We want a small robot head for our expression and speech experiments. It sits on a lab bench, looks up at a seated person, follows them and talks. We'll build it ourselves, two a year, and students will run it and repair it. The neck must nod and turn, the eyes must look sideways and up and down, and the jaw and lips must move for speech. We also need a video stream from each eye.

The nod should cover at least 30 degrees in all, mostly upward, at 50 deg/s, and the turn 35 degrees each way at 80 deg/s. The eyes need 15 degrees each way sideways and 12 up and down, at 250 deg/s. The mouth should open at least 12 mm, four times a second, and the lower lip should widen by at least 24 mm. Keep the face clearly smaller than life, no wider than 140 mm. The stand's footprint has to stay within 320 x 300 mm, though the head may reach over the edge. It goes under a camera shelf, so nothing may rise above 360 mm in any pose. One person carries it between rooms, so aim for less than 1.6 kg.

It runs from our 12 V, 5 A adapters (5.5 x 2.1 mm plug) and may draw 46 W at most. Video goes to the PC over USB-C. One switch must stop all motion without killing the controller. If the power goes, the head has to stay where it is and not drop onto the bench. Students must be able to swap any drive without soldering. The room is dry and reaches 35 °C in summer. The head carries nothing but itself.

**Design reasoning**

**What the head asks of its neck**

I expect a head of about 0.45 kg with its centre some 130 mm in front of the nod axis. With the neck's own parts it pulls an estimated 0.47 to 0.65 N m nose down, depending on pose. That load, and the demand that the head stays put without power, settle the neck. At two a year nothing justifies a mould, so most pieces are printed, sawn, turned, or laser-cut and bent.

**1. Two posts, with the motor below the axis**

The head hangs in front of two 25 x 6 mm aluminium posts, 50 mm apart inside. A motor directly on the nod axis would fill 39 of those 50 mm, leave no room for a block on two bearings, and put the head's weight on its gearbox. I place it 57 mm lower and drive the axis through two equal gears (module 1.5, 38 teeth).

- A 12 V gearmotor gives 8 kg cm at 10 rpm, which is 0.7 N m after gear loss, at 60 deg/s.
- Its stall, 1.4 N m at a 28.5 mm radius, puts 49 N on a tooth. The two gears overlap by 9 mm, so that is about 10 MPa, or some 20 with the notch at the root. Solid printed PETG, at about 40 MPa, carries it.
- A 6 mm stainless shaft runs in two bronze bushes.
- Two dowels stop the block at 12 degrees down and 27 up. A stall with 0.1 N m of imbalance, at 8.5 mm, puts about 180 N on one.

**2. A spring carries the head**

Without a balance the motor would work close to its full rating and the head could sink when unpowered. A counterweight would add mass. An extension spring on a 22 mm crank adds little.

- Wire of 1.1 mm, 78 coils and 9 mm outside give about 0.38 N/mm.
- With the head level it is stretched 74 mm. That is 28 N at a 19 mm lever, or 0.54 N m.
- The crank stands 30 degrees above level, so the moment stays between 0.50 and 0.56 N m over the range.
- About 0.1 N m is left for the motor. Its drag, an estimated 0.13 N m, is only just more, and a spring 5 % weak would use up the difference. So the hold isn't shown yet: the finished head's pull must be measured and the spring coiled to suit. A relay also shorts the motor when power is off.

**3. Turning on a servo held at both ends**

The head's weight, about 80 mm ahead of the turning axis, makes 0.35 N m. On a single horn the output bearing would take all of it. A dual-shaft servo in a bent yoke takes it as a couple of about 7 N over 48 mm. With the head 25 degrees up and 40 aside, gravity asks 0.45 x 9.81 x 0.08 x sin 25 x sin 40 = 0.1 N m, against 0.5 rated. The idler disc floats on its stub, so the yoke's bends need not be exact.

**4. Eyes that share two servos**

Four servos would allow each eye its own gaze, but the extra two would add weight far out from the neck. Eyes of 22 mm on 43 mm centres leave 21 mm between them, enough for one servo in an 18 mm well.

- Its horn, both eye tails and a tie bar form a parallelogram with 14 mm cranks.
- A second servo tilts the whole frame through a link, from a 14 mm horn to a 23 mm tail. Fifteen degrees of tilt take 25 of horn.
- Each eye holds an 8 mm USB camera. I estimate that its 0.5 W warms the seat by 26 K, to 61 °C in a 35 °C room. PLA would soften, so the eyeballs are solid PETG.

**5. A direct jaw and geared lips**

The jaw hangs straight on a standard servo's horn. It turns 13 degrees with the lips 70 mm out, which opens the mouth 16 mm. About 45 g at 50 mm asks 0.02 N m, against 0.3 rated.

To widen, the lower lip is made in two halves, which one micro servo moves through three 20-tooth gears. Two servos would allow a crooked smile, but add weight at the end of the jaw. A stalled jaw (0.9 N m at 72 mm) puts 12 N on a lip paddle. That bends the printed arm to about 25 MPa at its hub. The single upper paddle is fixed, on the left.

**6. An open frame behind the mask**

A solid 4 mm back plate carries the top frame and the eyes' bracket. The mask is screwed to the top frame and to a nose stay, and the mouth shelf hangs on the mask. The mask lies furthest from the neck, so it is printed light. Tapered keys line up the eye column, rail and stand.

**7. Height and footprint**

The nod axis stands 176 mm above the board, so that the open mouth clears it at the lower stop. I estimate 2 to 3 mm there. A dowel 0.1 mm out of place takes 1.4 mm of that, so the gap must be checked on the first stand, and the posts lengthened if it closes. The board is 280 x 255 mm. Its front feet stand 130 mm ahead of the axis, under the head's centre, so the head cannot tip it.

**8. Power, stop and leads**

- All drives stalled: five servos take 5 A at 6 V, about 35 W at the converter's input. The nod motor takes 9.6 W and the electronics about 1 W, 46 W in all.
- A rocker on the rear panel cuts the drives' supply. The controller is fed ahead of it.
- Every servo lead ends in a keyed plug. The nod motor's wires are soldered to its tags, so they run to a keyed two-way plug on the board, which is too thick for a servo's socket. The angle sensor has a plug of another series, so it cannot be swapped with a servo's.
- The eye pan and camera leads pass down behind the right post. All servo and camera leads but the jaw's go under the board.

**How the pieces are made**

- Router: plywood base.
- Saw and drill: posts, balance crank, hardwood sensor bracket. The pitch block and the sensor's seat are also milled.
- Laser and bend, 1.9 mm 5052: angle feet, servo cradle, yoke, power panel.
- Turning: bronze bushes, stainless shaft, brass sleeves, aluminium bezels, acetal lip spindles.
- Printing in PLA: mask, frame, eye and mouth structure. In PETG: gears, eyeballs, lip bushes, camera socket holder.
- Drilling in jigs after printing: eye bearings and lip gear centres.
- Coiling: balance spring. Etching and placing: the two FR4 boards.
- Bought: gearmotor, five servos, horns, potentiometer, cameras, plugs, cord, fasteners.

**Order of assembly**

1. Fit the feet and the spring's eye bolt to the base.
2. Press the bushes and dowels into the posts. Build motor, lower gear and sensor on the left post, then bolt both posts in.
3. Screw the cradle to the pitch block, set the block between the bushes, push the shaft through with its gear, and add the crank.
4. Fit boards, panel and USB leads.
5. Build the eye unit and the mouth on the bench, then the head, and join it to the turning servo.
6. Slide head and servo into the cradle and tighten four case screws. Thread the cord through the spring and tie it at both ends, then hook in the spring last.
7. Plug in and tie the leads, and store the limits.

For service, unhook the spring before the head comes off. It pulls 28 N and could fly into an eye if a hook slips, so a 1.5 mm nylon cord runs through its coils, tied to the eye bolt and round the crank between shaft and peg. With the head at its lower stop the hooks stand 181 mm apart, and the crank lies some 7 mm aside. The cord measures 195 mm between its ties, so it stays slack, and it stays tied when the spring is unhooked.

**Check against the brief**

Not yet in the model below: the drives' cut-off and the jaw lead's new path. Both hold up its release.

- Nod: met, 35 degrees (10 down, 25 up), 60 deg/s by the motor's rating.
- Turn: range met, 40 degrees each way; 90 deg/s to be tested.
- Eyes: range met, 20 degrees sideways and 15 up and down; 300 deg/s to be tested.
- Mouth: opening met, 16 mm. Four cycles a second to be tested; at 200 deg/s the travel takes 0.13 of each 0.25 s.
- Lower lip: met, it widens by about 27 mm, 13 mm a half.
- Face width: met, 122 mm.
- Footprint: met for the stand, 283 x 255 mm over the switch; missed with the jaw's lead, which lies on the bench outside it and makes the depth about 365 mm. That lead must end at a coupling on the board, like the lips', with its slack worked out afresh and kept out from under the jaw, which comes within 2 to 3 mm of the board.
- Height: met, about 320 mm with the head fully up.
- Mass: about 1.25 kg by estimate, to be weighed.
- Power: 12 V met, through a 5.5 x 2.1 mm jack; 46 W by calculation with every drive stalled, which is right at the limit, so to be measured.
- Video: met, one camera and one USB-C socket for each eye.
- Stop switch: met, though it is reached from behind.
- Head stays put: to be tested; it relies on gearmotor drag and, with the head up and aside, on the turning servo's friction.
- Drive swap without soldering: met, all six drives unplug. The nod motor's wires are soldered to its tags, so every spare motor is kept with its wires and its half of the plug fitted.
- Room at 35 °C: to be tested; the eyeballs have about 9 K in hand. The head's servos sit in PLA, which softens near 60 °C, so their heat at work must be worked out too, and those seats printed in PETG if it comes close.

Trade-offs I accept:

- The nod gears have 0.25 mm of backlash, about 0.5 degrees, or 1.8 mm at the nose. The sensor sits on the lower gear and does not see it.
- The eyes cannot converge.
- The jaw's lead hangs free below the mouth.
- The tilt servo's lead has only some 8 mm of slack at its tightest.

One risk I do not accept: the resettable fuses guard against shorts only, so the firmware must cut a stalled servo. If that hangs, a stalled drive can overheat and burn someone, so each drive needs a timed current cut-off that works without it, set from stall tests.

design.py (build123d, millimetres) builds the pieces and their assembly, and ends with product, the parts list, where each made piece names the folder of its shop programs. Its other words: bodies: what moves as one, the first standing still; joins: how the copies of a body hold; joints: a tree, each at 0 in the pose drawn; stops: copies that meet at the end of a range; loops: pins that close a linkage; couples: gears, screws, belts and cables; springs: their two ends; cables: drawn only; order: each copy with the way it comes from, and how far; show: about six seconds of the product at work; yearly: how many are made in a year; spec: the ratings, loads, sizes and flows of such a product; drives: what moves each axis; tools: tool points with their payload. Part 1 of 4:

FILE: design.py
"""Desktop animatronic head: neck pitch and yaw, eye tilt and pan, jaw and lips. It faces -x; its left side is -y."""

from math import acos, atan2, cos, degrees, radians, sin, sqrt, tan

from build123d import *


# ---- Pose
PITCH, YAW, LIP_SPREAD = 8, 21, 7
PITCH_LIMITS, PITCH_STOPS = (-10, 25), (-12, 27)  # from level: the controller's limits, and the stops behind them
JAW_LIMITS, JAW_STOP = (-10, 3), -11

# ---- Holes
M2_CLEAR, M25_CLEAR, M3_CLEAR, M4_CLEAR, M6_CLEAR = 2.4, 2.9, 3.4, 4.5, 6.6
SMALL_PILOT, PILOT, WOOD_PILOT = 1.7, 2.3, 2.1  # for 2.2 and 2.9 tapping screws and 3 mm wood screws
INSERT_D, INSERT_L, INSERT_HOLE_L, INSERT_MOUTH = 4, 4, 5.5, 4.6
SINK_D, WOOD_SINK_D = 6.8, 6.2
LEAD_IN, PUSH_PLAY = 0.4, 0.15  # the play is on each side, between printed pieces
KEY_L, KEY_W, KEY_H, KEY_PLAY = 18, 4, 1.2, 0.1  # the tapered keys that line the eyes up with the back plate
SEAM = 0.3
SHEET, BEND_R = 1.9, 1.9

# ---- Base
RUBBER_D, RUBBER_H, RUBBER_WEB, RUBBER_IN = 20, 9, 3, 23.5
BASE_FRONT, BASE_BACK, BASE_LEFT, BASE_RIGHT, BASE_T, BASE_CORNER_R = -154, 126, -168, 87, 6, 2
TOP = RUBBER_H + BASE_T
RUBBER_AT = [(x, y) for x in (BASE_FRONT + RUBBER_IN, BASE_BACK - RUBBER_IN) for y in (BASE_LEFT + RUBBER_IN, BASE_RIGHT - RUBBER_IN)]
SPARE_HOLE = (-125, -137)
WIRE_SLOT_L, WIRE_SLOT_W, SLOT_DOWN, SLOT_UP = 36, 8, (24, 9), (70, -88)  # the leads pass under the base

# ---- Posts and angle feet
POST_W, POST_T, POST_H, POST_Y = 25, 6, 194, 28
POST_IN, POST_OUT = POST_Y - POST_T / 2, POST_Y + POST_T / 2
AXIS_H = 176
FOOT_L, FOOT_H, FOOT_BOLT, CROSS_BOLT = 24, 37, 13.5, 18
FOOT_BOLT_AT = [(0, y + side * (POST_T / 2 + FOOT_BOLT)) for y in (-POST_Y, POST_Y) for side in (-1, 1)]
WIRE_HOLE_D, WIRE_HOLE_H = 12, 65
POST_PUTTY_Z, POST_PUTTY_H = 136, 16

# ---- Neck pitch
GEAR_M, GEAR_Z, GEAR_W, GEAR_BACKLASH = 1.5, 38, 12, 0.25
GEAR_HUB_D, GEAR_HUB_BACK, GEAR_HUB_FRONT, GEAR_HUB_R, GEAR_BLEND_R = 19, 6, 2, 1, 1.5
GEAR_BORE_D, GEAR_BORE_L, KNURL_BORE_D = 6, 14.5, 5.8  # for a 6 mm shaft from the back, and the potentiometer's 6 mm knurl from the front
CROSS_HOLE_D, HUB_SCREW_R = 3.1, 18.5  # the hub screw is a cross pin: it passes both walls of the hub, and is tapped into the shaft
GEAR_RIM_D, GEAR_WEB, GEAR_RECESS = 47, 3.5, 5.5
GEAR_HOLE_D, GEAR_HOLE_R, GEAR_HOLE_TURN = 12.6, 16.3, -20
GEAR_L = GEAR_HUB_BACK + GEAR_W + GEAR_HUB_FRONT
MOTOR_H = AXIS_H - GEAR_M * GEAR_Z
UPPER_GEAR_Y, LOWER_GEAR_Y = -32, -35
UPPER_GEAR_TURN = 90 - PITCH
LOWER_GEAR_TURN = 360 - UPPER_GEAR_TURN - 20.5 * 360 / GEAR_Z  # a gap faces a tooth
SHAFT_D, SHAFT_PLAY, SHAFT_FLAT, BOUGHT_SHAFT_D = 6, 0.08, 2.5, 5.96
SHAFT_LEFT, SHAFT_RIGHT, SHAFT_GEAR_FLAT, SHAFT_BLOCK_FLAT = -46, 44, 14.5, 20
SHAFT_CROSS, MOTOR_CROSS = UPPER_GEAR_Y - GEAR_HUB_BACK / 2, -LOWER_GEAR_Y + GEAR_HUB_BACK / 2 - POST_IN
BUSH_D, BUSH_TIGHT, BUSH_FLANGE_D, BUSH_FLANGE_T = 10, 0.04, 14, 1.5
BUSH_CHAMFER, END_PLAY = 0.8, 0.1
BUSH_L = -UPPER_GEAR_Y - END_PLAY - POST_IN  # the upper gear's hub stops on the bush, and sets the shaft's depth
BLOCK_FRONT, BLOCK_BACK, BLOCK_H, BLOCK_SET_Y, BLOCK_SET_L, BLOCK_TAP_L = -16, 11, 16, 6, 5, 8
BLOCK_W = 2 * (POST_IN - BUSH_FLANGE_T - END_PLAY)  # it runs between the bushes' flanges
STOP_D, STOP_L, STOP_TIGHT, STOP_ARM = 4, 12, 0.03, 8.5  # two dowels under the block; a stall puts 180 N on one
MOTOR_D, MOTOR_BOX_L, MOTOR_L, MOTOR_NOSE_D, MOTOR_NOSE_L, MOTOR_NUT_T, MOTOR_SHAFT_L = 37, 22, 39, 14, 9.2, 3, 22.5

# ---- Balance spring behind the right post; it pulls on a crank at the pitch shaft's end
BALANCE_R, BALANCE_RISE = 22, 30  # the crank stands this far over level when the head is level, so that its moment follows the head's
BALANCE_Y, BALANCE_W, BALANCE_T, BALANCE_HEEL, BALANCE_TOE = 39, 12, 8, 8, 6
PEG_D, PEG_L, PEG_NECK_D, PEG_NECK_L = 4, 16, 2.8, 1.4  # DIN 1469; the head is as long as the neck
SPRING_D, SPRING_WIRE, SPRING_COILS, SPRING_FREE = 9, 1.1, 78, 103
CORD_D = 1.5  # the cord through the coils keeps the spring from flying off if a hook slips
SPRING_Y = BALANCE_Y - BALANCE_T / 2 + PEG_L - 1.5 * PEG_NECK_L
ANCHOR_AT, ANCHOR_D, ANCHOR_L, ANCHOR_EYE_D, ANCHOR_WIRE, ANCHOR_H = (19, SPRING_Y), 4, 12, 6, 3, 9.5

# ---- Wooden bracket and potentiometer
WOOD_W, WOOD_T, ARM_L, ARM_H, UPRIGHT_H, WOOD_SCREW_X = 25, 10, 58, 79, 56, 6
ARM_PILOT_L, UPRIGHT_PILOT_L = 20, 16
UPRIGHT_Y = -POST_OUT - ARM_L + WOOD_T / 2
POT_D, POT_L, POT_SEAT_D, POT_SEAT_L = 17, 9, 19, 3.5  # it finds its own place in the wide seat, and is bedded in epoxy
POT_SHAFT_L, KNURL_D, KNURL_L, KNURL_TEETH, KNURL_SLIT = 25, 6, 12, 18, 1  # the standard split shaft with 18 teeth
POT_SEAT_H = MOTOR_H - ARM_H - WOOD_T / 2

# ---- Servos and horns (catalogue sizes)
SERVO_L, SERVO_W, SERVO_SHAFT, SERVO_BELOW, SERVO_ABOVE, SERVO_EAR_T = 40, 20, 10, 29.5, 7.5, 2.5
SERVO_EAR_AT = [(x, y) for x in (-14, 34) for y in (-5, 5)]  # standard servo, 48 x 10
SPLINE_D, HORN_SEAT, HORN_D, HORN_H, HORN_HOLE_D = 5.9, 10, 20, 5, 6.5  # 25T spline
HORN_PILOT_D, HORN_PILOT_H = 6.3, 0.6
HORN_GRID = [(a, b) for a in (-5, 5) for b in (-5, 5)]  # M3 on a 14 mm circle
MICRO_L, MICRO_W, MICRO_SHAFT, MICRO_BELOW, MICRO_EAR_T = 22.8, 12.2, 5.8, 16, 2.5
MICRO_EAR_AT = (-8.2, 19.4)
MICRO_MID = MICRO_L / 2 - MICRO_SHAFT
MICRO_SPLINE_D, MICRO_HORN_SEAT, MICRO_SPLINE_TOP, MICRO_HORN_FACE, CRANK = 4.86, 11, 14, 15.5, 14  # 21T spline
MICRO_EAR_L = MICRO_EAR_AT[1] - MICRO_EAR_AT[0] + 4.6
HORN_ARM_T, SERVO_EAR_HOLE_D, POCKET_PLAY = 2, 4.2, 0.4

# ---- Neck yaw
NECK_L, YAW_CASE_H = 52, 40
CRADLE_L, CRADLE_SCREW_X, CRADLE_SCREW_Y = 25, 11.5, 5.5
CRADLE_GAP = YAW_CASE_H + 0.4  # the case slides in between the bent legs, and its screws draw them onto it
YOKE_L, YOKE_W = 32, 24
YAW_HORN_Z = YAW_CASE_H / 2 - 1
YOKE_GAP = 2 * (YAW_HORN_Z + HORN_H)
# The idler disc floats on its stub and takes up the yoke's width; pushed home, it lets the yoke pass with 0.4 above and below
IDLER_D, IDLER_PLAY, IDLER_T, IDLER_FLOAT, YAW_RECESS, YOKE_LIFT = 6, 0.05, 2.5, 1.4, 1.3, 1
# A flanged screw in the stub keeps the disc on; its head lies in the disc's counterbore, and leaves it 0.4 of end play
IDLER_HUB_D, IDLER_RECESS, IDLER_BORE_D, IDLER_END_PLAY, IDLER_HEAD_D, IDLER_SCREW_L = 10, 4, 7.4, 0.4, 6.9, 6
STUB_END = YAW_CASE_H / 2 + 0.9
CASE_SCREW_X = NECK_L + BLOCK_FRONT - CRADLE_SCREW_X

# ---- Mask; the head's sizes count from its crease
FACE_X, FACE_RISE = 138, 2
YOKE_BOLTS = [(y, z - FACE_RISE) for y, z in HORN_GRID]
FACE_R, FACE_SWEEP, MASK_T, MASK_EDGE_R = 600, 13.5, 4, 1
MASK_OUTLINE = [(0, 52), (15, 51), (29, 47.5), (42, 42.5), (52, 33), (58, 20), (61, 5), (59, -12), (54, -30), (46, -52), (37, -70), (27, -86.5)]
NOTCH_Y, NOTCH_SIDE_Z, NOTCH_TOP_Z = 22.5, -82, -77.5
EYE_Y, EYE_Z, OPENING_W, OPENING_H = 21.5, -5.5, 31, 18
NOSE_X, NOSE_TOP, NOSE_BOTTOM = 4, -20, -65.5
NOSE_PROFILE = [(3.3, NOSE_TOP), (7.5, -33), (11, -44), (12.5, -53), (11.3, -59), (7.5, -63.5), (0, NOSE_BOTTOM)]
BROW_SCREW, NOSE_SCREW, LIP_SCREW = (23.5, 36), (13.5, -22), (22, -76)
WIDE_HOLES = [(39.5, 36), (7.5, 25), (7.5, 14), (39.5, 14), (13.5, -31), (13.5, -40), (13.5, -67), (22, -67), (13.5, -76)]
FINE_HOLES = [(7.5, 36), (23.5, 25), (39.5, 25), (23.5, 14), (5, -22), (22, -22), (22, -31), (22, -40)]
WIDE_D, FINE_D = 3, 2.2
MASK_PAD = 7  # what the mask is screwed to is this thick

# ---- Head frame
BACK_X, BACK_T, BACK_W, BACK_BOTTOM, FRAME_TOP = 102, 4, 60, -56, 43
FRAME_FRONT_X, FRAME_FRONT_Y, FRAME_WALL, FRAME_DECK = 14, 43.5, 5, 2.4
RAIL_BACK_Z, RAIL_FRONT_Z, FRAME_RIM_Z, FRAME_REAR_T = 19.5, 5, 30, 7.5
FRAME_SCREWS = [(-12, 36), (12, 36), (-25, 24.5), (25, 24.5)]
DIAMOND_X, DIAMOND_PITCH, DIAMOND_Z, DIAMOND_W, DIAMOND_H, DIAMONDS = 28.5, 12.3, 31.5, 7.8, 15.5, 6
LEAD_TIE_Y, LEAD_TIE_Z, LEAD_TIE_SPAN = 24, -6, 11
BACK_HOLES = [(y, -32) for y in (-9, -3, 3, 9)]
BRACKET_Z, BRACKET_L, BRACKET_W, BRACKET_T, BRACKET_LEG_W, BRACKET_LEG_T, BRACKET_LEG_H = -58.5, 56, 30, 4.5, 26, 4, 21.5
BRACKET_SCREW_Y, BRACKET_SCREW_Z, BRACKET_HOLE_PITCH = 6, -41, 6.5
BACKING_W, BACKING_T, BACKING_H = 58, 8, 21
STAY_X, STAY_SCREW_Y, STAY_FOOT_L, STAY_FOOT_W, STAY_FOOT_T, STAY_PAD_W, STAY_PAD_H = 55, 5, 13, 20, 3.5, 36, 9
COLUMN_X, COLUMN_L, COLUMN_W, COLUMN_H, COLUMN_FOOT, COLUMN_SCREW_Y = 79, 22, 24, 37.5, 4, 5.5
COLUMN_SCREW_X = 4  # the lower screws stand behind the column's middle, and end deep in its window
COLUMN_WINDOWS, COLUMN_BACK = [(10, 21.5), (25, 31.5)], 2.4
SLOT_RAIL_L, SLOT_RAIL_W, SLOT_RAIL_H, SLOT_FLOOR = 30, 23, 11, 3.6
SLOT_W, SLOT_NECK, SLOT_LOW, SLOT_HIGH = 17.5, 12, 6.2, 9.2
SLIDER_L, SLIDER_PLAY, SLIDER_GAP, CLAMP_Y, CLAMP_SINK, ACCESS_D = 24, 0.3, 0.4, 7, 1, 7
RAIL_KEY_X, LEG_KEY_Z = -8.5, -46
SLOT_RAIL_Z = BRACKET_Z + COLUMN_H
STAND_Z = SLOT_RAIL_Z + SLOT_RAIL_H

# ---- Eyes
EYE_X, EYE_R, EYE_FLAT, EYE_FRONT, EYE_TAIL_T = 25, 11, 10, 7.5, 5
EYE_PILOT = 1.85  # for 2.2 tapping screws in PETG
CAMERA_D, CAMERA_SEAT_D, CAMERA_L, CAMERA_LEAD = 8, 8.1, 16, 2
BEZEL_D, BEZEL_T, BEZEL_SEAT, BEZEL_CHAMFER, LENS_D = 16, 3, 2, 1, 4
BEZEL_DISH_D, BEZEL_DISH = 12, 0.2
LINK_T, LINK_W, PIVOT_D, PIVOT_MOUTH, PIVOT_PLAY = 3, 8, 4.5, 5.1, 0.3
SLEEVE_D, SLEEVE_FLANGE_D, SLEEVE_FLANGE_T, SLEEVE_CHAMFER = 4.4, 6.5, 0.7, 0.2
SLEEVE_L = LINK_T + 2 * PIVOT_PLAY
TILT_HALF_W, TILT_SIDE_T, TILT_TAIL, TILT_TAIL_T = 39, 5.5, 23, 5.5
PAN_SEAT = MICRO_HORN_FACE - EYE_FLAT
PAN_WELL_W, PAN_WELL_END, PAN_WELL_FLOOR = 18, 2, 5.5
TILT_SERVO_X, TILT_SEAT_Y, TILT_LINK_L = TILT_TAIL + CRANK, -3, 24.5
TILT_LINK_Y = TILT_SEAT_Y + MICRO_HORN_FACE
STAND_T, STAND_FRONT, STAND_BACK, STAND_HALF_W, STAND_WALL_T, STAND_WALL_BACK = 7, 28, 62, 13, 5.5, 49

# ---- Mouth
SHELF_Z, SHELF_T, SHELF_FRONT_Y, SHELF_HALF_W, SHELF_KNEE_X, SHELF_BACK_X, SHELF_LIP_Z, CHEEK_T = -71, 4, 27, 39, 42, 82, -90, 3
SHELF_HOLES = [(4.3, -86), (12.8, -86)]
JAW_X, JAW_Z = 63, -92
PLATE_Y, PLATE_T, PLATE_W, PLATE_BOTTOM = -16, 6, 26.6, -39.5
PLATE_TOP = SHELF_Z - SHELF_T - JAW_Z
LUG_X, LUG_Y, LUG_W, LUG_T = 12.2, -5, 8, 6
JAW_ARM_Y, JAW_ARM_T, JAW_HUB_T, JAW_HUB_R = PLATE_Y + HORN_SEAT + HORN_H, 4, 5, 11.5
FLOOR_Z, FLOOR_T, FLOOR_FRONT, FLOOR_STEP, FLOOR_BACK, FLOOR_HALF_W, FLOOR_RIGHT = -36.5, 4, -44, -21.5, 12.5, 19, 25
JAW_PAD_X, JAW_PAD_H = -23.5, 5.5
CHIN_LEAN, CHIN_T = 22, 4
CHIN_OUTLINE = [(FLOOR_HALF_W, 0), (25.5, 22), (20, 22), (18.5, 17.5), (0, 11)]
LIP_X, LIP_M, LIP_TEETH, LIP_GEAR_W, LIP_GEAR_SEAT, LIP_BACKLASH = -30, 1, 20, 6, 11.5, 0.3
LIP_Y = LIP_M * LIP_TEETH / 2
PINION_TURN = 16  # the pinion lies behind the right gear, and this far outward
PINION_X, PINION_Y = LIP_X + 2 * LIP_Y * cos(radians(PINION_TURN)), LIP_Y + 2 * LIP_Y * sin(radians(PINION_TURN))
LIP_SOCKET_D, LIP_SOCKET_L, PINION_SOCKET_L, EAR_PAD = 5.5, 5.8, MICRO_SPLINE_TOP - LIP_GEAR_SEAT, 1.5
LIP_SQUARE, LIP_SQUARE_H, LIP_HUB_D, LIP_HUB_H, LIP_ARM_L, LIP_BAR, LIP_DROOP = 7, 3, 13, 6, 37.5, 3.5, 4
LIP_ROOT_W, LIP_ROOT_H, LIP_ROOT_AT = 4.5, 5, 4  # the arm tapers from its hub
LIP_BUSH_D, LIP_BUSH_TOP_D, LIP_BUSH_BELOW, SPINDLE_HEAD_D, SPINDLE_HEAD_T = 10, 12, 9.5, 11, 3
SPINDLE_D, SPINDLE_PLAY, SPINDLE_END_PLAY, SPINDLE_CHAMFER, SPINDLE_TAP_L = 6.5, 0.05, 0.4, 0.3, 7
LIP_SEAT_D = LIP_BUSH_D + 0.1
SPINDLE_TIP_D, SPINDLE_TOP = LIP_SOCKET_D + 0.06, LIP_GEAR_SEAT + LIP_SOCKET_L - 0.2
UPPER_PADDLE_L, LOWER_PADDLE_L, PADDLE_WIDE, PADDLE_NARROW, PADDLE_T, TENON_L = 24, 18, 9, 4.8, 4.5, 3
UPPER_LIP_AT, UPPER_LIP_TURN = (7.5, -11, -95), 6
HOLDER_L, HOLDER_W, HOLDER_SCREW_X, HOLDER_SCREW_Y = 11, 17, 3, 4.3

# ---- Boards and power panel
BOARD_T, SPACER_H, BOARD_HOLE_D, BOARD_HOLE_IN = 1.6, 4, 3.2, 4
DRIVER_SIZE, DRIVER_AT, DRIVER_SCREW_PROUD = (76, 48), (77, -18), 10
BRIDGE_AT, BRIDGE_H, SINK_W, SINK_L, SINK_PAD_L = (-7, -2), 1.5, 16, 36, 9
DRIVER_HEADER, DRIVER_TERMINALS = (21, -15), {"supply": (32.5, 6), "motor": (32.5, -6)}
CONTROL_SIZE, CONTROL_AT = (92, 60), (76, -135)
*SERVO_HEADERS, FEEDBACK_HEADER = [(-33 + 9 * k, 24) for k in range(6)]  # jaw, lips, tilt, pan, yaw; then the potentiometer
CONTROL_HEADER, CONTROL_TERMINALS = (30.5, 24), {"driver": (40.5, 12), "stop": (40.5, 0), "inlet": (40.5, -12)}
PIN_PITCH, TERMINAL_PITCH, HEADER_BASE, PLUG_H = 2.54, 5.08, 3.2, 13
# JST PH, 3 ways, for the potentiometer alone: a servo's plug is too large for its shroud, and its plug misses a servo header's pins
PH_PITCH, PH_PIN_D, PH_PIN_H, PH_L, PH_SIDES, PH_H, PH_MATED_H = 2, 0.5, 5, 7.9, (-2.8, 1.7), 6, 8
PH_WALL, PH_FLOOR, PH_KEY_W, PH_FLANGE_T, PH_PLAY = 0.5, 1.2, 3, 1, 0.1
PANEL_AT, PANEL_W, PANEL_H, PANEL_FOOT, PANEL_SCREW_X, PANEL_SCREW_Y = (124, -73), 58, 42, 20, -13, 20
ROCKER_AT, JACK_AT, USB_AT, PANEL_CORNER_R = (-18, 25), (0, 25), [(18, 18), (18, 32)], 4
ROCKER_CUT, JACK_HOLE_D, USB_CUT = (12.9, 19.2), 8.2, (13.6, 5.6)

# ---- Plugs in the leads: length, width and height of the plug, the same of its socket, and how deep the plug goes in
SERVO_PAIR = (14, 7.8, 2.6), (18, 9.6, 4), 8  # servo plug, 3 ways at 2.54 mm
CAMERA_PAIR = (4, 6.8, 3.2), (8, 8, 4.4), 3  # 4 ways at 1.25 mm; the plug passes the eye's bore, the socket the panel's window
MOTOR_PAIR = (14, 6.4, 4.2), (18, 8.4, 5.8), 8  # the pitch motor's plug, 2 ways at 2.54 mm; it is too thick for a servo's socket
PLUG_GRIP = 0.04
RAIL_COUPLING_X, RAIL_COUPLING_Z, CAMERA_SOCKET_H = 38, 19, (152, 138)
CLIP_L, CLIP_W, CLIP_WALL, CLIP_GAP = 8, 4, 1, 1.2
SOCKET_FLOOR, SOCKET_WALL, SOCKET_BARB, SOCKET_PLAY, SOCKET_STOP = 1.6, 0.9, 0.4, 0.1, 1.5  # the camera sockets' holder

ON_FLOOR = (Align.CENTER, Align.CENTER, Align.MIN)
HANGING = (Align.CENTER, Align.CENTER, Align.MAX)
UP, DOWN, LEFT, RIGHT, FRONT, BACK = Rot(0, 0, 0), Rot(180, 0, 0), Rot(90, 0, 0), Rot(-90, 0, 0), Rot(0, -90, 0), Rot(0, 90, 0)


# ---- Features that several pieces share
def block(x, y, z, mode=Mode.ADD):
    """A box between the given limits."""
    with Locations((sum(x) / 2, sum(y) / 2, sum(z) / 2)):
        Box(abs(x[1] - x[0]), abs(y[1] - y[0]), abs(z[1] - z[0]), mode=mode)


def disc(d, z0, z1, at=(0, 0), mode=Mode.ADD):
    """An upright cylinder from z0 to z1."""
    with Locations((*at, (z0 + z1) / 2)):
        Cylinder(d / 2, abs(z1 - z0), mode=mode)


def holes(places, d, depth, mouth=0, point=False):
    """Holes that go in against the z of each place, with a 90 degree mouth of that diameter and a drill's point."""
    top = [(mouth / 2, 0), (d / 2, (d - mouth) / 2)] if mouth else [(d / 2, 0)]
    with BuildPart(mode=Mode.PRIVATE) as drill:
        turned([(0, 0), *top, (d / 2, -depth), (0, -depth - 0.3 * d * point)])
    with Locations(*places):
        add(drill.part, mode=Mode.SUBTRACT)


def pocket(place, length, width, depth):
    """A servo's pocket with its lead-in; it goes in against the z of its place."""
    with Locations(place):
        Box(length + POCKET_PLAY, width + POCKET_PLAY, depth, align=HANGING, mode=Mode.SUBTRACT)
    with BuildSketch(Plane(place).offset(-LEAD_IN)) as throat:
        Rectangle(length + POCKET_PLAY, width + POCKET_PLAY)
    extrude(throat.sketch, LEAD_IN, dir=Plane(place).z_dir, taper=-45, mode=Mode.SUBTRACT)


def servo_slot(place, reach, depth):
    """A micro servo slides in sideways from +y of its place, so that its lead passes no wall; the mouth lies reach from its middle."""
    back, end = -(MICRO_W + POCKET_PLAY) / 2, (MICRO_L + POCKET_PLAY) / 2
    half = [(back, end), (reach - LEAD_IN, end), (reach, end + LEAD_IN)]
    extrude(outline([(x, y) for y, x in mirrored(half)], Plane(place)), depth, dir=-Plane(place).z_dir, mode=Mode.SUBTRACT)


def key(place, mode=Mode.ADD):
    """A key with flanks of 45 degrees that stands on its place and lies along its x; subtracted, it is the socket, with its play."""
    play = KEY_PLAY if mode == Mode.SUBTRACT else 0
    with BuildSketch(Plane(place)) as root:
        Rectangle(KEY_L + 2 * play, KEY_W + 2 * play)
    extrude(root.sketch, KEY_H + 2 * play, taper=45, mode=mode)


def case_seams(*heights):
    """The joints between the three shells of a standard servo's case."""
    for z in heights:
        with BuildSketch(Plane((SERVO_L / 2 - SERVO_SHAFT, 0, z))) as seam:
            Rectangle(SERVO_L + 1, SERVO_W + 1)
            RectangleRounded(SERVO_L - 2 * SEAM, SERVO_W - 2 * SEAM, 1 - SEAM, mode=Mode.SUBTRACT)
        extrude(seam.sketch, SEAM, mode=Mode.SUBTRACT)


def both(y):
    return (-y, y)


def mirrored(half):
    """An outline from its half at +y, given as (x, y)."""
    return half + [(x, -y) for x, y in reversed(half) if y]


def outline(points, plane=Plane.XY):
    with BuildSketch(plane) as sketch:
        with BuildLine():
            Polyline(*points, close=True)
        make_face()
    return sketch.sketch


def turned(profile):
    """Revolves a half section of (radius, z) about z."""
    revolve(outline(profile, Plane.XZ), Axis.Z)


def gear_outline(module, teeth, backlash, phase=0):
    """Involute teeth of 20 degrees; the first points along phase."""
    pitch_r = module * teeth / 2
    base_r, root_r, tip_r = pitch_r * cos(radians(20)), pitch_r - 1.25 * module, pitch_r + module
    roll = lambda r: degrees(tan(acos(min(base_r / r, 1))) - acos(min(base_r / r, 1)))
    half = lambda r: 90 / teeth - degrees(backlash / 4 / pitch_r) + roll(pitch_r) - roll(r)
    polar = lambda r, a: (r * cos(radians(a)), r * sin(radians(a)))
    radii = [root_r + (tip_r - root_r) * k / 6 for k in range(7)]
    with BuildSketch() as sketch:
        with BuildLine():
            for k in range(teeth):
                a, following = phase + 360 * k / teeth, phase + 360 * (k + 1) / teeth
                Spline(*[polar(r, a - half(r)) for r in radii])
                ThreePointArc(polar(tip_r, a - half(tip_r)), polar(tip_r, a), polar(tip_r, a + half(tip_r)))
                Spline(*[polar(r, a + half(r)) for r in reversed(radii)])
                ThreePointArc(polar(root_r, a + half(root_r)), polar(root_r, (a + following) / 2), polar(root_r, following - half(root_r)))
        make_face()
    return sketch.sketch


def spline_points(d, teeth):
    """A servo spline's serrations."""
    return [((d / 2 - 0.25 * (k % 2)) * cos(radians(180 * k / teeth)), (d / 2 - 0.25 * (k % 2)) * sin(radians(180 * k / teeth))) for k in range(2 * teeth)]


def spline_outline(d, teeth, z):
    return outline(spline_points(d, teeth), Plane.XY.offset(z))


def bent_strip(path, plane):
    """The section of a bent sheet, from the corners of its outer face and then of its inner face."""
    with BuildSketch(plane) as sketch:
        with BuildLine():
            outer = FilletPolyline(*path[0], radius=BEND_R + SHEET)
            inner = FilletPolyline(*path[1], radius=BEND_R)
            Line(path[0][0], path[1][0])
            Line(path[0][-1], path[1][-1])
        make_face()
    return sketch.sketch


def face_x(y, depth=0):
    """How far the mask's front, or a face that deep behind it, lies behind the crease."""
    return FACE_R * cos(radians(FACE_SWEEP)) - sqrt((FACE_R - depth) ** 2 - (abs(y) + FACE_R * sin(radians(FACE_SWEEP))) ** 2)


def behind_face(depth):
    """In plan, all that lies more than depth behind the mask's front."""
    with BuildSketch() as sketch:
        with BuildLine():
            for side in both(1):
                ThreePointArc(*[(face_x(y, depth), side * y) for y in (0, 35, 70)])
            Polyline((face_x(70, depth), -70), (FACE_X, -70), (FACE_X, 70), (face_x(70, depth), 70))
        make_face()
    return sketch.sketch


def on_face(spots, depth=0):
    """Places square to the mask, left and right, for each (y, z)."""
    places = []
    for y, z in spots:
        for side in both(1):
            normal = Vector(face_x(y) - FACE_R * cos(radians(FACE_SWEEP)), side * (y + FACE_R * sin(radians(FACE_SWEEP))), 0) / FACE_R
            places.append(Plane(Vector(face_x(y), side * y, z) - normal * depth, x_dir=(0, 0, 1), z_dir=normal).location)
    return places


def mask_inserts(spot):
    """Holes for two inserts, in a face that bears on the mask."""
    holes([at * Rot(0, 0, 45) for at in on_face([spot], MASK_T - 0.2)], INSERT_D, INSERT_HOLE_L + 0.2, INSERT_MOUTH + 0.4)


def board_holes(size, at=(0, 0)):
    return [(at[0] + x, at[1] + y) for x in both(size[0] / 2 - BOARD_HOLE_IN) for y in both(size[1] / 2 - BOARD_HOLE_IN)]


PANEL_SCREWS = [(PANEL_AT[0] + PANEL_SCREW_X, PANEL_AT[1] + y) for y in both(PANEL_SCREW_Y)]
BASE_M3_HOLES = board_holes(DRIVER_SIZE, DRIVER_AT) + board_holes(CONTROL_SIZE, CONTROL_AT) + PANEL_SCREWS
UPPER_LIP = Pos(*UPPER_LIP_AT) * Rot(0, 0, UPPER_LIP_TURN)
LIP_BAR_AT = Pos(0, 0, LIP_HUB_H - LIP_BAR / 2) * Rot(0, -LIP_DROOP, 0)
HOLDER_SCREWS = [Pos(HOLDER_SCREW_X, y, 0) for y in both(HOLDER_SCREW_Y)]
STOP_HOLES = [Pos(0, -POST_T / 2, AXIS_H) * Rot(0, turn, 0) * Pos(x, 0, -(BLOCK_H + STOP_D) / 2) * LEFT for turn, x in zip(PITCH_STOPS, both(STOP_ARM))]
BALANCE_TURN = Rot(0, -BALANCE_RISE, 0)
BALANCE_CROSS = LEFT * Pos(0, BALANCE_Y, 0) * BALANCE_TURN * Pos(0, 0, SHAFT_D / 2)  # on the pitch shaft
LIP_SEATS = [Pos(LIP_X, y, FLOOR_Z) for y in both(LIP_Y)]
LIP_EARS = [Pos(PINION_X + x, PINION_Y, FLOOR_Z + EAR_PAD) for x in MICRO_EAR_AT]


# ---- Stand
def make_base():
    with BuildPart() as base:
        block((BASE_FRONT, BASE_BACK), (BASE_LEFT, BASE_RIGHT), (0, BASE_T))
        fillet(base.edges().filter_by(Axis.Z), BASE_CORNER_R)
        holes([Pos(*at, BASE_T) for at in FOOT_BOLT_AT], M6_CLEAR, BASE_T)
        holes([Pos(*at, BASE_T) for at in BASE_M3_HOLES], M3_CLEAR, BASE_T)
        holes([Pos(*ANCHOR_AT, BASE_T)], M4_CLEAR, BASE_T)
        holes([Pos(*at, BASE_T) for at in RUBBER_AT + [SPARE_HOLE]], M3_CLEAR, BASE_T, SINK_D)
        with BuildSketch():
            with Locations(Pos(*SLOT_DOWN) * Rot(0, 0, 90), Pos(*SLOT_UP)):
                SlotOverall(WIRE_SLOT_L, WIRE_SLOT_W)
        extrude(amount=BASE_T, mode=Mode.SUBTRACT)
    return base.part


def make_angle_foot():
    with BuildPart() as foot:
        path = [(0, FOOT_H), (0, 0), (-FOOT_L, 0)], [(-SHEET, FOOT_H), (-SHEET, SHEET), (-FOOT_L, SHEET)]
        extrude(bent_strip(path, Plane.YZ), POST_W / 2, both=True)
        holes([Pos(0, -FOOT_BOLT, SHEET), Pos(0, -SHEET, CROSS_BOLT) * LEFT], M6_CLEAR, SHEET)
    return foot.part


def make_right_post():
    with BuildPart() as post:
        Box(POST_W, POST_T, POST_H, align=ON_FLOOR)
        holes([Pos(0, -POST_T / 2, CROSS_BOLT) * LEFT], M6_CLEAR, POST_T)
        holes([Pos(0, -POST_T / 2, AXIS_H) * LEFT], BUSH_D, POST_T, BUSH_D + 2 * LEAD_IN)
        holes(STOP_HOLES, STOP_D - STOP_TIGHT, POST_T, STOP_D + 2 * LEAD_IN)
    return post.part


def make_left_post():
    with BuildPart() as post:
        Box(POST_W, POST_T, POST_H, align=ON_FLOOR)
        inside = lambda x, z: Pos(x, POST_T / 2, z) * RIGHT
        holes([inside(0, CROSS_BOLT)], M6_CLEAR, POST_T)
        holes([inside(0, WIRE_HOLE_H)], WIRE_HOLE_D, POST_T)
        holes([inside(x, ARM_H) for x in both(WOOD_SCREW_X)], M3_CLEAR, POST_T, WOOD_SINK_D)
        holes([inside(0, MOTOR_H)], MOTOR_NOSE_D, POST_T, MOTOR_NOSE_D + 2 * LEAD_IN)  # reamed with the bush's seat, it sets the gears' centres
        holes([inside(0, AXIS_H)], BUSH_D, POST_T, BUSH_D + 2 * LEAD_IN)
    return post.part


def make_pitch_bush():
    bore, seat, flange = SHAFT_D / 2, (BUSH_D + BUSH_TIGHT) / 2, BUSH_FLANGE_D / 2
    with BuildPart() as bush:
        turned([(bore, BUSH_FLANGE_T - LEAD_IN), (bore + LEAD_IN, BUSH_FLANGE_T), (flange - BUSH_CHAMFER, BUSH_FLANGE_T), (flange, BUSH_FLANGE_T - BUSH_CHAMFER), (flange, 0),
                (seat, 0), (seat, LEAD_IN - BUSH_L), (seat - LEAD_IN, -BUSH_L), (bore + LEAD_IN, -BUSH_L), (bore, LEAD_IN - BUSH_L)])
    return bush.part


def make_pitch_shaft():
    with BuildPart() as shaft:
        disc(SHAFT_D - SHAFT_PLAY, SHAFT_LEFT, SHAFT_RIGHT)
        chamfer(shaft.edges().filter_by(GeomType.CIRCLE), LEAD_IN)
        for span in (SHAFT_LEFT, SHAFT_LEFT + SHAFT_GEAR_FLAT), both(SHAFT_BLOCK_FLAT / 2):
            block(both(SHAFT_D), (-SHAFT_D, -SHAFT_FLAT), span, Mode.SUBTRACT)
        holes([Pos(0, -SHAFT_FLAT, SHAFT_CROSS) * LEFT, BALANCE_CROSS], 3, SHAFT_D)
    return shaft.part


def make_balance_crank():
    """Its screw is a cross pin, as in the gears"""
    with BuildPart() as crank:
        block((-BALANCE_HEEL, BALANCE_R + BALANCE_TOE), both(BALANCE_T / 2), both(BALANCE_W / 2))
        holes([Pos(0, -BALANCE_T / 2, 0) * LEFT], SHAFT_D, BALANCE_T, SHAFT_D + 2 * LEAD_IN)
        holes([Pos(BALANCE_R, BALANCE_T / 2, 0) * RIGHT], PEG_D, BALANCE_T, PEG_D + 2 * LEAD_IN)
        holes([Pos(0, 0, BALANCE_W / 2)], CROSS_HOLE_D, BALANCE_W)
    return crank.part


def make_balance_spring():
    """An extension spring with a hook at each end, at its fitted length"""
    return make_ring(SPRING_D - 2 * SPRING_WIRE, SPRING_D, 0, SPRING_L)


def make_neck_gear():
    front = GEAR_HUB_BACK + GEAR_W
    with BuildPart() as gear:
        extrude(gear_outline(GEAR_M, GEAR_Z, GEAR_BACKLASH).moved(Pos(0, 0, GEAR_HUB_BACK)), GEAR_W, dir=(0, 0, 1))
        disc(GEAR_RIM_D, front - GEAR_RECESS, front, mode=Mode.SUBTRACT)
        disc(GEAR_RIM_D, GEAR_HUB_BACK, front - GEAR_RECESS - GEAR_WEB, mode=Mode.SUBTRACT)
        disc(GEAR_HUB_D, 0, GEAR_L)
        fillet(gear.edges().group_by(Axis.Z)[-1], GEAR_HUB_R)
        fillet(gear.edges().filter_by_position(Axis.Z, front - GEAR_RECESS - 0.1, front - GEAR_RECESS + 0.1).filter_by(GeomType.CIRCLE).sort_by(SortBy.RADIUS)[0], GEAR_BLEND_R)
        with PolarLocations(GEAR_HOLE_R, 4, GEAR_HOLE_TURN):
            Hole(GEAR_HOLE_D / 2)
        holes([Pos(0, 0, GEAR_L)], KNURL_BORE_D, GEAR_L, KNURL_BORE_D + 2 * LEAD_IN)
        holes([DOWN], GEAR_BORE_D, GEAR_BORE_L, GEAR_BORE_D + 2 * LEAD_IN, point=True)
        holes([Pos(GEAR_HUB_D / 2, 0, GEAR_HUB_BACK / 2) * BACK], CROSS_HOLE_D, GEAR_HUB_D)
    return gear.part


def make_bracket_arm():
    with BuildPart() as arm:
        block(both(WOOD_W / 2), (-ARM_L, 0), both(WOOD_T / 2))
        holes([Pos(x, 0, 0) * RIGHT for x in both(WOOD_SCREW_X)], WOOD_PILOT, ARM_PILOT_L, point=True)
        holes([Pos(x, WOOD_T / 2 - ARM_L, -WOOD_T / 2) * DOWN for x in both(WOOD_SCREW_X)], M3_CLEAR, WOOD_T, WOOD_SINK_D)
    return arm.part


def make_bracket_upright():
    with BuildPart() as upright:
        Box(WOOD_W, WOOD_T, UPRIGHT_H, align=ON_FLOOR)
        holes([Pos(x, 0, 0) * DOWN for x in both(WOOD_SCREW_X)], WOOD_PILOT, UPRIGHT_PILOT_L, point=True)
        holes([Pos(0, WOOD_T / 2, POT_SEAT_H) * RIGHT], POT_SEAT_D, POT_SEAT_L)
    return upright.part


def make_socket_holder():
    """Both camera sockets snap in between its jaws once their leads are laid; back stops take the plugs' push, and lips on the jaws the leads' pull"""
    length, width, height = CAMERA_PAIR[1]
    inner, top = width / 2 + SOCKET_PLAY, height + SOCKET_PLAY
    outer, pitch = inner + SOCKET_WALL, CAMERA_SOCKET_H[0] - CAMERA_SOCKET_H[1]
    jaw = [(inner, 0), (outer, 0), (outer, top + 1.5), (inner + 0.2, top + 1.5), (inner - SOCKET_BARB, top + SOCKET_BARB), (inner, top)]
    front, mouth = -PUSH_PLAY - SOCKET_WALL, CAMERA_PAIR[0][1] / 2 + PUSH_PLAY
    with BuildPart() as holder:
        block((front, length + SOCKET_STOP), both(pitch / 2 + outer), (-SOCKET_FLOOR, 0))
        for middle in both(pitch / 2):
            for side in both(1):
                extrude(outline([(middle + side * y, z) for y, z in jaw], Plane.YZ.offset(front)), length + SOCKET_STOP - front, dir=(1, 0, 0))
                block((front, -PUSH_PLAY), (middle + side * mouth, middle + side * outer), (height / 2, top + SOCKET_BARB))  # the jaw's root stays free to bend
            block((length, length + SOCKET_STOP), [middle + y for y in both(width / 2 - 0.5)], (0, (height - CAMERA_LEAD) / 2))
    return holder.part


def make_power_panel():
    with BuildPart() as panel:
        path = [(0, PANEL_H), (0, 0), (-PANEL_FOOT, 0)], [(-SHEET, PANEL_H), (-SHEET, SHEET), (-PANEL_FOOT, SHEET)]
        extrude(bent_strip(path, Plane.XZ), PANEL_W / 2, both=True)
        fillet(panel.edges().filter_by(Axis.X).group_by(Axis.Z)[-1], PANEL_CORNER_R)
        holes([Pos(PANEL_SCREW_X, y, SHEET) for y in both(PANEL_SCREW_Y)], M3_CLEAR, SHEET)
        with BuildSketch(Plane.YZ):
            with Locations(ROCKER_AT):
                Rectangle(*ROCKER_CUT)
            with Locations(JACK_AT):
                Circle(JACK_HOLE_D / 2)
            with Locations(*USB_AT):
                Rectangle(*USB_CUT)
        extrude(amount=-SHEET, mode=Mode.SUBTRACT)
    return panel.part


def bare_board(size):
    with BuildPart() as board:
        Box(*size, BOARD_T, align=ON_FLOOR)
        holes([Pos(*at, BOARD_T) for at in board_holes(size)], BOARD_HOLE_D, BOARD_T)
    return board.part


def make_driver_board():
    return bare_board(DRIVER_SIZE)


def make_controller_board():
    return bare_board(CONTROL_SIZE)


# ---- Neck
def make_pitch_block():
    with BuildPart() as piece:
        block((BLOCK_FRONT, BLOCK_BACK), both(BLOCK_W / 2), both(BLOCK_H / 2))
        holes([Pos(0, -BLOCK_W / 2, 0) * LEFT], SHAFT_D, BLOCK_W, SHAFT_D + 2 * LEAD_IN)
        holes([Pos(0, y, BLOCK_H / 2) for y in both(BLOCK_SET_Y)], 4, BLOCK_H / 2)
        holes([Pos(BLOCK_FRONT, y, z) * FRONT for y, z in HORN_GRID], 3, BLOCK_TAP_L)
        holes([Pos(BLOCK_FRONT, y, z) * FRONT for y, z in HORN_GRID], 2.5, BLOCK_TAP_L + 2, point=True)
    return piece.part


def make_servo_cradle():
    inner, outer = CRADLE_GAP / 2, CRADLE_GAP / 2 + SHEET
    with BuildPart() as cradle:
        path = [(-CRADLE_L, outer), (0, outer), (0, -outer), (-CRADLE_L, -outer)], [(-CRADLE_L, inner), (-SHEET, inner), (-SHEET, -inner), (-CRADLE_L, -inner)]
        extrude(bent_strip(path, Plane.XZ), SERVO_W / 2, both=True)
        holes([Pos(0, y, z) * BACK for y, z in HORN_GRID], M3_CLEAR, SHEET)
        holes([Pos(-CRADLE_SCREW_X, y, outer) for y in both(CRADLE_SCREW_Y)], M25_CLEAR, 2 * outer)
    return cradle.part


def make_yoke():
    inner, outer, web = YOKE_GAP / 2, YOKE_GAP / 2 + SHEET, SHEET - YOKE_L
    with BuildPart() as yoke:
        path = [(0, outer), (-YOKE_L, outer), (-YOKE_L, -outer), (0, -outer)], [(0, inner), (web, inner), (web, -inner), (0, -inner)]
        extrude(bent_strip(path, Plane.XZ), YOKE_W / 2, both=True)
        for side in both(1):
            disc(YOKE_W, side * inner, side * outer)
        holes([Pos(0, 0, outer)], HORN_HOLE_D, 2 * outer)
        holes([Pos(x, y, outer) for x, y in HORN_GRID], M3_CLEAR, 2 * outer)
        holes([Pos(web, y, z) * BACK for y, z in HORN_GRID], M3_CLEAR, SHEET)
    return yoke.part


# ---- Head
def make_mask():
    chin_y, chin_z = MASK_OUTLINE[-1]
    with BuildPart() as mask:
        with BuildSketch(Plane.YZ.offset(-MASK_T)):
            with BuildLine():
                Spline(*[(-y, z) for y, z in reversed(MASK_OUTLINE[1:])], *MASK_OUTLINE)
                for side in both(1):
                    Polyline((side * chin_y, chin_z), (side * NOTCH_Y, chin_z), (side * NOTCH_Y, NOTCH_SIDE_Z))
                ThreePointArc((-NOTCH_Y, NOTCH_SIDE_Z), (0, NOTCH_TOP_Z), (NOTCH_Y, NOTCH_SIDE_Z))
            make_face()
            with Locations(*[(y, EYE_Z) for y in both(EYE_Y)]):
                Ellipse(OPENING_W / 2, OPENING_H / 2, mode=Mode.SUBTRACT)
        extrude(amount=2 * EYE_X)
        extrude(behind_face(0), 100, both=True, mode=Mode.INTERSECT)
        fronts = [f for f in mask.faces().filter_by(GeomType.CYLINDER) if f.inner_wires()]
        fillet([e for f in fronts for e in f.inner_wires()[0].edges()], 1.2)
        fronts = [f for f in mask.faces().filter_by(GeomType.CYLINDER) if f.inner_wires()]
        fillet([f.outer_wire().edges().sort_by(SortBy.LENGTH)[-1] for f in fronts], MASK_EDGE_R)
        with BuildSketch(Plane.XZ.shift_origin((NOSE_X, 0, 0))):
            with BuildLine():
                Spline(*NOSE_PROFILE, tangents=((0.3, -1), (-1, 0)))
                Polyline((0, NOSE_BOTTOM), (0, NOSE_TOP), NOSE_PROFILE[0])
            make_face()
        revolve(axis=Axis((NOSE_X, 0, 0), (0, 0, 1)))
        extrude(behind_face(MASK_T), 100, both=True, mode=Mode.SUBTRACT)
        holes(on_face([BROW_SCREW, NOSE_SCREW, LIP_SCREW], -1), M3_CLEAR, MASK_T + 2)
        holes(on_face(WIDE_HOLES, -1), WIDE_D, MASK_T + 2)
        holes(on_face(FINE_HOLES, -1), FINE_D, MASK_T + 2)
    return mask.part

def make_top_frame():
    plan = lambda wall: outline(mirrored([(0, FRAME_FRONT_Y - wall), (FRAME_FRONT_X, FRAME_FRONT_Y - wall), (BACK_X, BACK_W / 2 - wall)]))
    with BuildPart() as frame:
        extrude(plan(0), FRAME_TOP, dir=(0, 0, 1))
        extrude(plan(FRAME_WALL), FRAME_TOP - FRAME_DECK, dir=(0, 0, 1), mode=Mode.SUBTRACT)
        # Front and rear walls and the lower screw bosses
        extrude((plan(1) - behind_face(MASK_T + MASK_PAD)).moved(Pos(0, 0, FRAME_RIM_Z)), FRAME_TOP - FRAME_RIM_Z, dir=(0, 0, 1))
        block((BACK_X - FRAME_REAR_T, BACK_X), both(BACK_W / 2 - 1), (FRAME_RIM_Z, FRAME_TOP))
        for side in both(1):
            block((BACK_X - FRAME_REAR_T, BACK_X), (side * (BACK_W / 2 - 9), side * (BACK_W / 2 - 1)), (0, FRAME_TOP))
        extrude(behind_face(MASK_T), 100, both=True, mode=Mode.INTERSECT)
        with BuildSketch(Plane.XZ) as windows:
            with Locations(*[(DIAMOND_X + k * DIAMOND_PITCH, DIAMOND_Z) for k in range(DIAMONDS)]):
                Polygon((DIAMOND_W / 2, 0), (0, DIAMOND_H / 2), (-DIAMOND_W / 2, 0), (0, -DIAMOND_H / 2), align=None)
            fillet(windows.vertices(), 0.6)
            Polygon((0, 0), (BACK_X, 0), (BACK_X, RAIL_BACK_Z), (FRAME_FRONT_X, RAIL_FRONT_Z), (0, RAIL_FRONT_Z), align=None)
        extrude(amount=FRAME_FRONT_Y, both=True, mode=Mode.SUBTRACT)
        mask_inserts(BROW_SCREW)
        holes([Pos(BACK_X, y, z) * BACK for y, z in FRAME_SCREWS], INSERT_D, INSERT_HOLE_L, INSERT_MOUTH)
        holes([Pos(COLUMN_X, y, FRAME_TOP) for y in both(CLAMP_Y)], ACCESS_D, FRAME_DECK)  # to the eye stand's clamp screws
    return frame.part


def make_back_plate():
    with BuildPart() as plate:
        block((0, BACK_T), both(BACK_W / 2), (BACK_BOTTOM, FRAME_TOP))
        screws = YOKE_BOLTS + FRAME_SCREWS + [(y, BRACKET_SCREW_Z) for y in both(BRACKET_SCREW_Y)]
        holes([Pos(0, y, z) * FRONT for y, z in screws], M3_CLEAR, BACK_T)
        holes([Pos(0, y, z) * FRONT for y, z in BACK_HOLES], WIDE_D, BACK_T)
        holes([Pos(0, LEAD_TIE_Y, LEAD_TIE_Z + z) * FRONT for z in both(LEAD_TIE_SPAN / 2)], M3_CLEAR, BACK_T)  # for the lead tie
        key(Pos(0, 0, LEG_KEY_Z) * BACK, Mode.SUBTRACT)
    return plate.part


def make_backing_block():
    with BuildPart() as backing:
        block((0, BACKING_T), both(BACKING_W / 2), both(BACKING_H / 2))
        fillet(backing.edges().filter_by(Axis.X), 2)
        holes([Pos(0, y, 0) * FRONT for y in both(BRACKET_SCREW_Y)], PILOT, BACKING_T)
    return backing.part


def make_eye_bracket():
    with BuildPart() as bracket:
        block((-BRACKET_L, 0), both(BRACKET_W / 2), (-BRACKET_T, 0))
        block((-BRACKET_LEG_T, 0), both(BRACKET_LEG_W / 2), (0, BRACKET_LEG_H))
        fillet(bracket.edges().filter_by(Axis.Y).group_by(Axis.Z)[1].sort_by_distance((-BRACKET_LEG_T, 0, 0))[0], 2)
        rows = [BRACKET_SCREW_Z - BRACKET_Z - k * BRACKET_HOLE_PITCH for k in range(3)]
        holes([Pos(0, y, z) * BACK for y in both(BRACKET_SCREW_Y) for z in rows], M3_CLEAR, BRACKET_LEG_T)
        holes([Pos(COLUMN_X + COLUMN_SCREW_X - BACK_X, y, 0) for y in both(COLUMN_SCREW_Y)], M3_CLEAR, BRACKET_T)
        holes([Pos(STAY_X - BACK_X, y, 0) for y in both(STAY_SCREW_Y)], INSERT_D, BRACKET_T, INSERT_MOUTH)
        key(Pos(0, 0, LEG_KEY_Z - BRACKET_Z) * BACK)
        key(Pos(COLUMN_X - BACK_X, 0, 0))
    return bracket.part


def make_nose_stay():
    """It ties the middle of the mask to the eye bracket."""
    toe, heel = STAY_X - STAY_FOOT_L / 2, STAY_X + STAY_FOOT_L / 2
    low, high, pad = NOSE_SCREW[1] - STAY_PAD_H / 2, NOSE_SCREW[1] + STAY_PAD_H / 2, face_x(NOSE_SCREW[0], MASK_T + MASK_PAD)
    with BuildPart() as stay:
        side = [(heel, BRACKET_Z), (heel, BRACKET_Z + STAY_FOOT_T), (toe + 1, BRACKET_Z + STAY_FOOT_T), (pad, low + 3), (pad, high), (0, high), (0, low), (pad - 3, low), (toe - 2, BRACKET_Z)]
        extrude(outline(side, Plane.XZ), STAY_PAD_W / 2, both=True)
        plan = [(0, STAY_PAD_W / 2), (pad, STAY_PAD_W / 2), (toe - 8, STAY_FOOT_W / 2), (heel, STAY_FOOT_W / 2)]
        extrude(outline(mirrored(plan)), 100, both=True, mode=Mode.INTERSECT)
        extrude(behind_face(MASK_T), 100, both=True, mode=Mode.INTERSECT)
        mask_inserts(NOSE_SCREW)
        holes([Pos(STAY_X, y, BRACKET_Z + STAY_FOOT_T) for y in both(STAY_SCREW_Y)], M3_CLEAR, STAY_FOOT_T)
    return stay.part


def make_eye_column():
    with BuildPart() as column:
        Box(COLUMN_L, COLUMN_W, COLUMN_H, align=ON_FLOOR)
        block((-COLUMN_L / 2 - 0.6, COLUMN_L / 2), both(COLUMN_W / 2 + 0.3), (0, COLUMN_FOOT))
        for span in COLUMN_WINDOWS:
            block((-COLUMN_L / 2, COLUMN_L / 2 - COLUMN_BACK), both(COLUMN_W / 2 - 4), span, Mode.SUBTRACT)
        with Locations(*[Pos(COLUMN_L / 2 - COLUMN_BACK, y, COLUMN_FOOT) * Rot(0, 0, 45) for y in both(COLUMN_W / 2)]):  # the seam of its back wall
            Box(2 * SEAM, 2 * SEAM, COLUMN_H, align=ON_FLOOR, mode=Mode.SUBTRACT)
        key(UP, Mode.SUBTRACT)
        key(Pos(0, 0, COLUMN_H) * DOWN, Mode.SUBTRACT)
        holes([Pos(COLUMN_SCREW_X, y, 0) * DOWN for y in both(COLUMN_SCREW_Y)], PILOT, COLUMN_WINDOWS[0][0])
        holes([Pos(0, y, COLUMN_H) for y in both(COLUMN_SCREW_Y)], PILOT, COLUMN_H - COLUMN_WINDOWS[1][1])
    return column.part


def make_slot_rail():
    with BuildPart() as rail:
        Box(SLOT_RAIL_W, SLOT_RAIL_L, SLOT_RAIL_H, align=ON_FLOOR)
        fillet(rail.edges().filter_by(Axis.Y), 0.6)
        span = (-SLOT_RAIL_L, SLIDER_L / 2 + KEY_PLAY)  # the far end is shut, and stops the slider in the middle
        block(both(SLOT_NECK / 2), span, (SLOT_FLOOR, SLOT_RAIL_H), Mode.SUBTRACT)
        block(both(SLOT_W / 2), span, (SLOT_LOW, SLOT_HIGH), Mode.SUBTRACT)
        key(DOWN)
        key(Pos(RAIL_KEY_X, 0, SLOT_RAIL_H) * Rot(0, 0, 90))
        holes([Pos(0, y, SLOT_FLOOR) for y in both(COLUMN_SCREW_Y)], M3_CLEAR, SLOT_FLOOR)
    return rail.part


def make_slider():
    """The T-nut of the rail: two screws draw it up, and clamp the rail's lips to the eye stand."""
    low, high = SLOT_LOW + SLIDER_GAP, SLOT_RAIL_H - SLIDER_GAP
    with BuildPart() as slider:
        block(both(SLOT_W / 2 - SLIDER_PLAY), both(SLIDER_L / 2), (low, SLOT_HIGH))
        chamfer(slider.edges().filter_by(Axis.Z), 1)
        block(both(SLOT_NECK / 2 - SLIDER_PLAY), both(SLIDER_L / 2), (SLOT_HIGH, high))
        holes([Pos(0, y, high) for y in both(CLAMP_Y)], INSERT_D, high - low, INSERT_MOUTH)
    return slider.part


# ---- Eyes; their sizes count from the tilt axis
def make_eye_stand():
    low, high = STAND_Z - EYE_Z, STAND_Z - EYE_Z + STAND_T
    inner, outer = TILT_HALF_W + PIVOT_PLAY, TILT_HALF_W + PIVOT_PLAY + LINK_T
    servo_z = TILT_LINK_L - MICRO_MID
    with BuildPart() as stand:
        plan = [(STAND_FRONT, 21), (14, inner), (0, inner), (0, outer), (16.5, outer), (42, STAND_HALF_W), (STAND_BACK, STAND_HALF_W)]
        extrude(outline(mirrored(plan), Plane.XY.offset(low)), STAND_T, dir=(0, 0, 1))
        with Locations(*[Pos(0, y, 0) * LEFT for y in both((inner + outer) / 2)]):
            Cylinder(-low, LINK_T)
        holes([way * Pos(0, 0, outer) for way in (LEFT, RIGHT)], PIVOT_D, LINK_T, PIVOT_MOUTH)
        block((STAND_FRONT, STAND_WALL_BACK), (TILT_SEAT_Y - STAND_WALL_T, TILT_SEAT_Y), (high, TILT_LINK_L + 12))
        block((STAND_FRONT, STAND_WALL_BACK), (-STAND_HALF_W, TILT_SEAT_Y), (high, servo_z - (MICRO_L + POCKET_PLAY) / 2))
        servo_slot(Pos(TILT_SERVO_X, TILT_SEAT_Y, servo_z) * RIGHT * Rot(0, 0, 90), TILT_SERVO_X - STAND_FRONT, TILT_SEAT_Y + STAND_HALF_W)
        holes([Pos(TILT_SERVO_X, TILT_SEAT_Y, TILT_LINK_L - x) * RIGHT for x in MICRO_EAR_AT], SMALL_PILOT, STAND_WALL_T)
        clamps = [Pos(COLUMN_X - EYE_X, y, high) for y in both(CLAMP_Y)]
        holes(clamps, M3_CLEAR, STAND_T)
        holes(clamps, 6.2, CLAMP_SINK)
        key(Pos(COLUMN_X + RAIL_KEY_X - EYE_X, 0, low) * Rot(0, 0, 90), Mode.SUBTRACT)
    return stand.part


def make_tilt_frame():
    """The pan servo drops into its well shaft first, so that its lead stays above the frame"""
    inner, seat = EYE_FLAT + PIVOT_PLAY, PAN_SEAT - MICRO_EAR_T
    outer, side, hook = inner + LINK_T, TILT_HALF_W - TILT_SIDE_T, EYE_Y - LINK_W / 2
    half = [(outer, 29), (4, TILT_HALF_W), (-4, TILT_HALF_W), (-outer, 29), (-outer, hook), (-inner, hook), (-inner, 27.5), (-5, side), (5, side), (inner, 27.5)]
    with BuildPart() as frame:
        extrude(outline([(y, z) for z, y in mirrored(half)], Plane.YZ), LINK_W / 2, both=True)
        block([MICRO_MID + x for x in both(MICRO_EAR_L / 2 + PAN_WELL_END)], both(PAN_WELL_W / 2), (seat - PAN_WELL_FLOOR, outer))
        with BuildSketch(Plane.XZ.offset(-TILT_LINK_Y)):
            Polygon((3, outer), (3, inner), (TILT_TAIL - 3, -2.6), (TILT_TAIL + 4, 0), (TILT_TAIL - 0.3, outer), align=None)
            with Locations((TILT_TAIL, 0)):
                Circle(LINK_W / 2)
        extrude(amount=TILT_TAIL_T)
        pocket(Pos(MICRO_MID, 0, outer), MICRO_EAR_L, MICRO_W, outer - seat)
        with Locations((MICRO_MID, 0, seat)):
            Box(MICRO_L + POCKET_PLAY, MICRO_W + POCKET_PLAY, PAN_WELL_FLOOR, align=HANGING, mode=Mode.SUBTRACT)
        holes([Pos(x, 0, seat) for x in MICRO_EAR_AT], SMALL_PILOT, PAN_WELL_FLOOR)
        holes([way * Pos(0, y, outer) for way in (UP, DOWN) for y in both(EYE_Y)], PIVOT_D, LINK_T, PIVOT_MOUTH)
        holes([Pos(0, -TILT_HALF_W, 0) * LEFT, Pos(0, TILT_HALF_W, 0) * RIGHT], SMALL_PILOT, TILT_SIDE_T)
        holes([Pos(TILT_TAIL, TILT_LINK_Y, 0) * RIGHT], SMALL_PILOT, TILT_TAIL_T)
    return frame.part


def make_eyeball():
    with BuildPart() as eye:
        Sphere(EYE_R, rotation=(0, 0, 180))
        block((-EYE_FRONT, EYE_R), both(EYE_R + 1), both(EYE_FLAT), Mode.INTERSECT)
        with BuildSketch(Plane.XY.offset(-EYE_FLAT)):  # the tail that the tie bar swings
            with Locations((CRANK / 2, 0)):
                SlotCenterToCenter(CRANK, LINK_W - 1)
        extrude(amount=EYE_TAIL_T)
        holes([Pos(-EYE_FRONT, 0, 0) * FRONT], CAMERA_SEAT_D, 2 * EYE_R, CAMERA_D + 1)
        holes([Pos(x, 0, EYE_FLAT) for x in (0, CRANK)], EYE_PILOT, 2 * EYE_FLAT)
    return eye.part


def make_bezel():
    rim, seat = BEZEL_D / 2, CAMERA_SEAT_D / 2
    with BuildPart() as bezel:
        turned([(seat, 0), (rim, 0), (rim, BEZEL_T - BEZEL_CHAMFER), (rim - BEZEL_CHAMFER, BEZEL_T), (LENS_D / 2, BEZEL_T), (LENS_D / 2, BEZEL_SEAT), (seat, BEZEL_SEAT)])
        disc(BEZEL_DISH_D, BEZEL_T - BEZEL_DISH, BEZEL_T, mode=Mode.SUBTRACT)
    return bezel.part
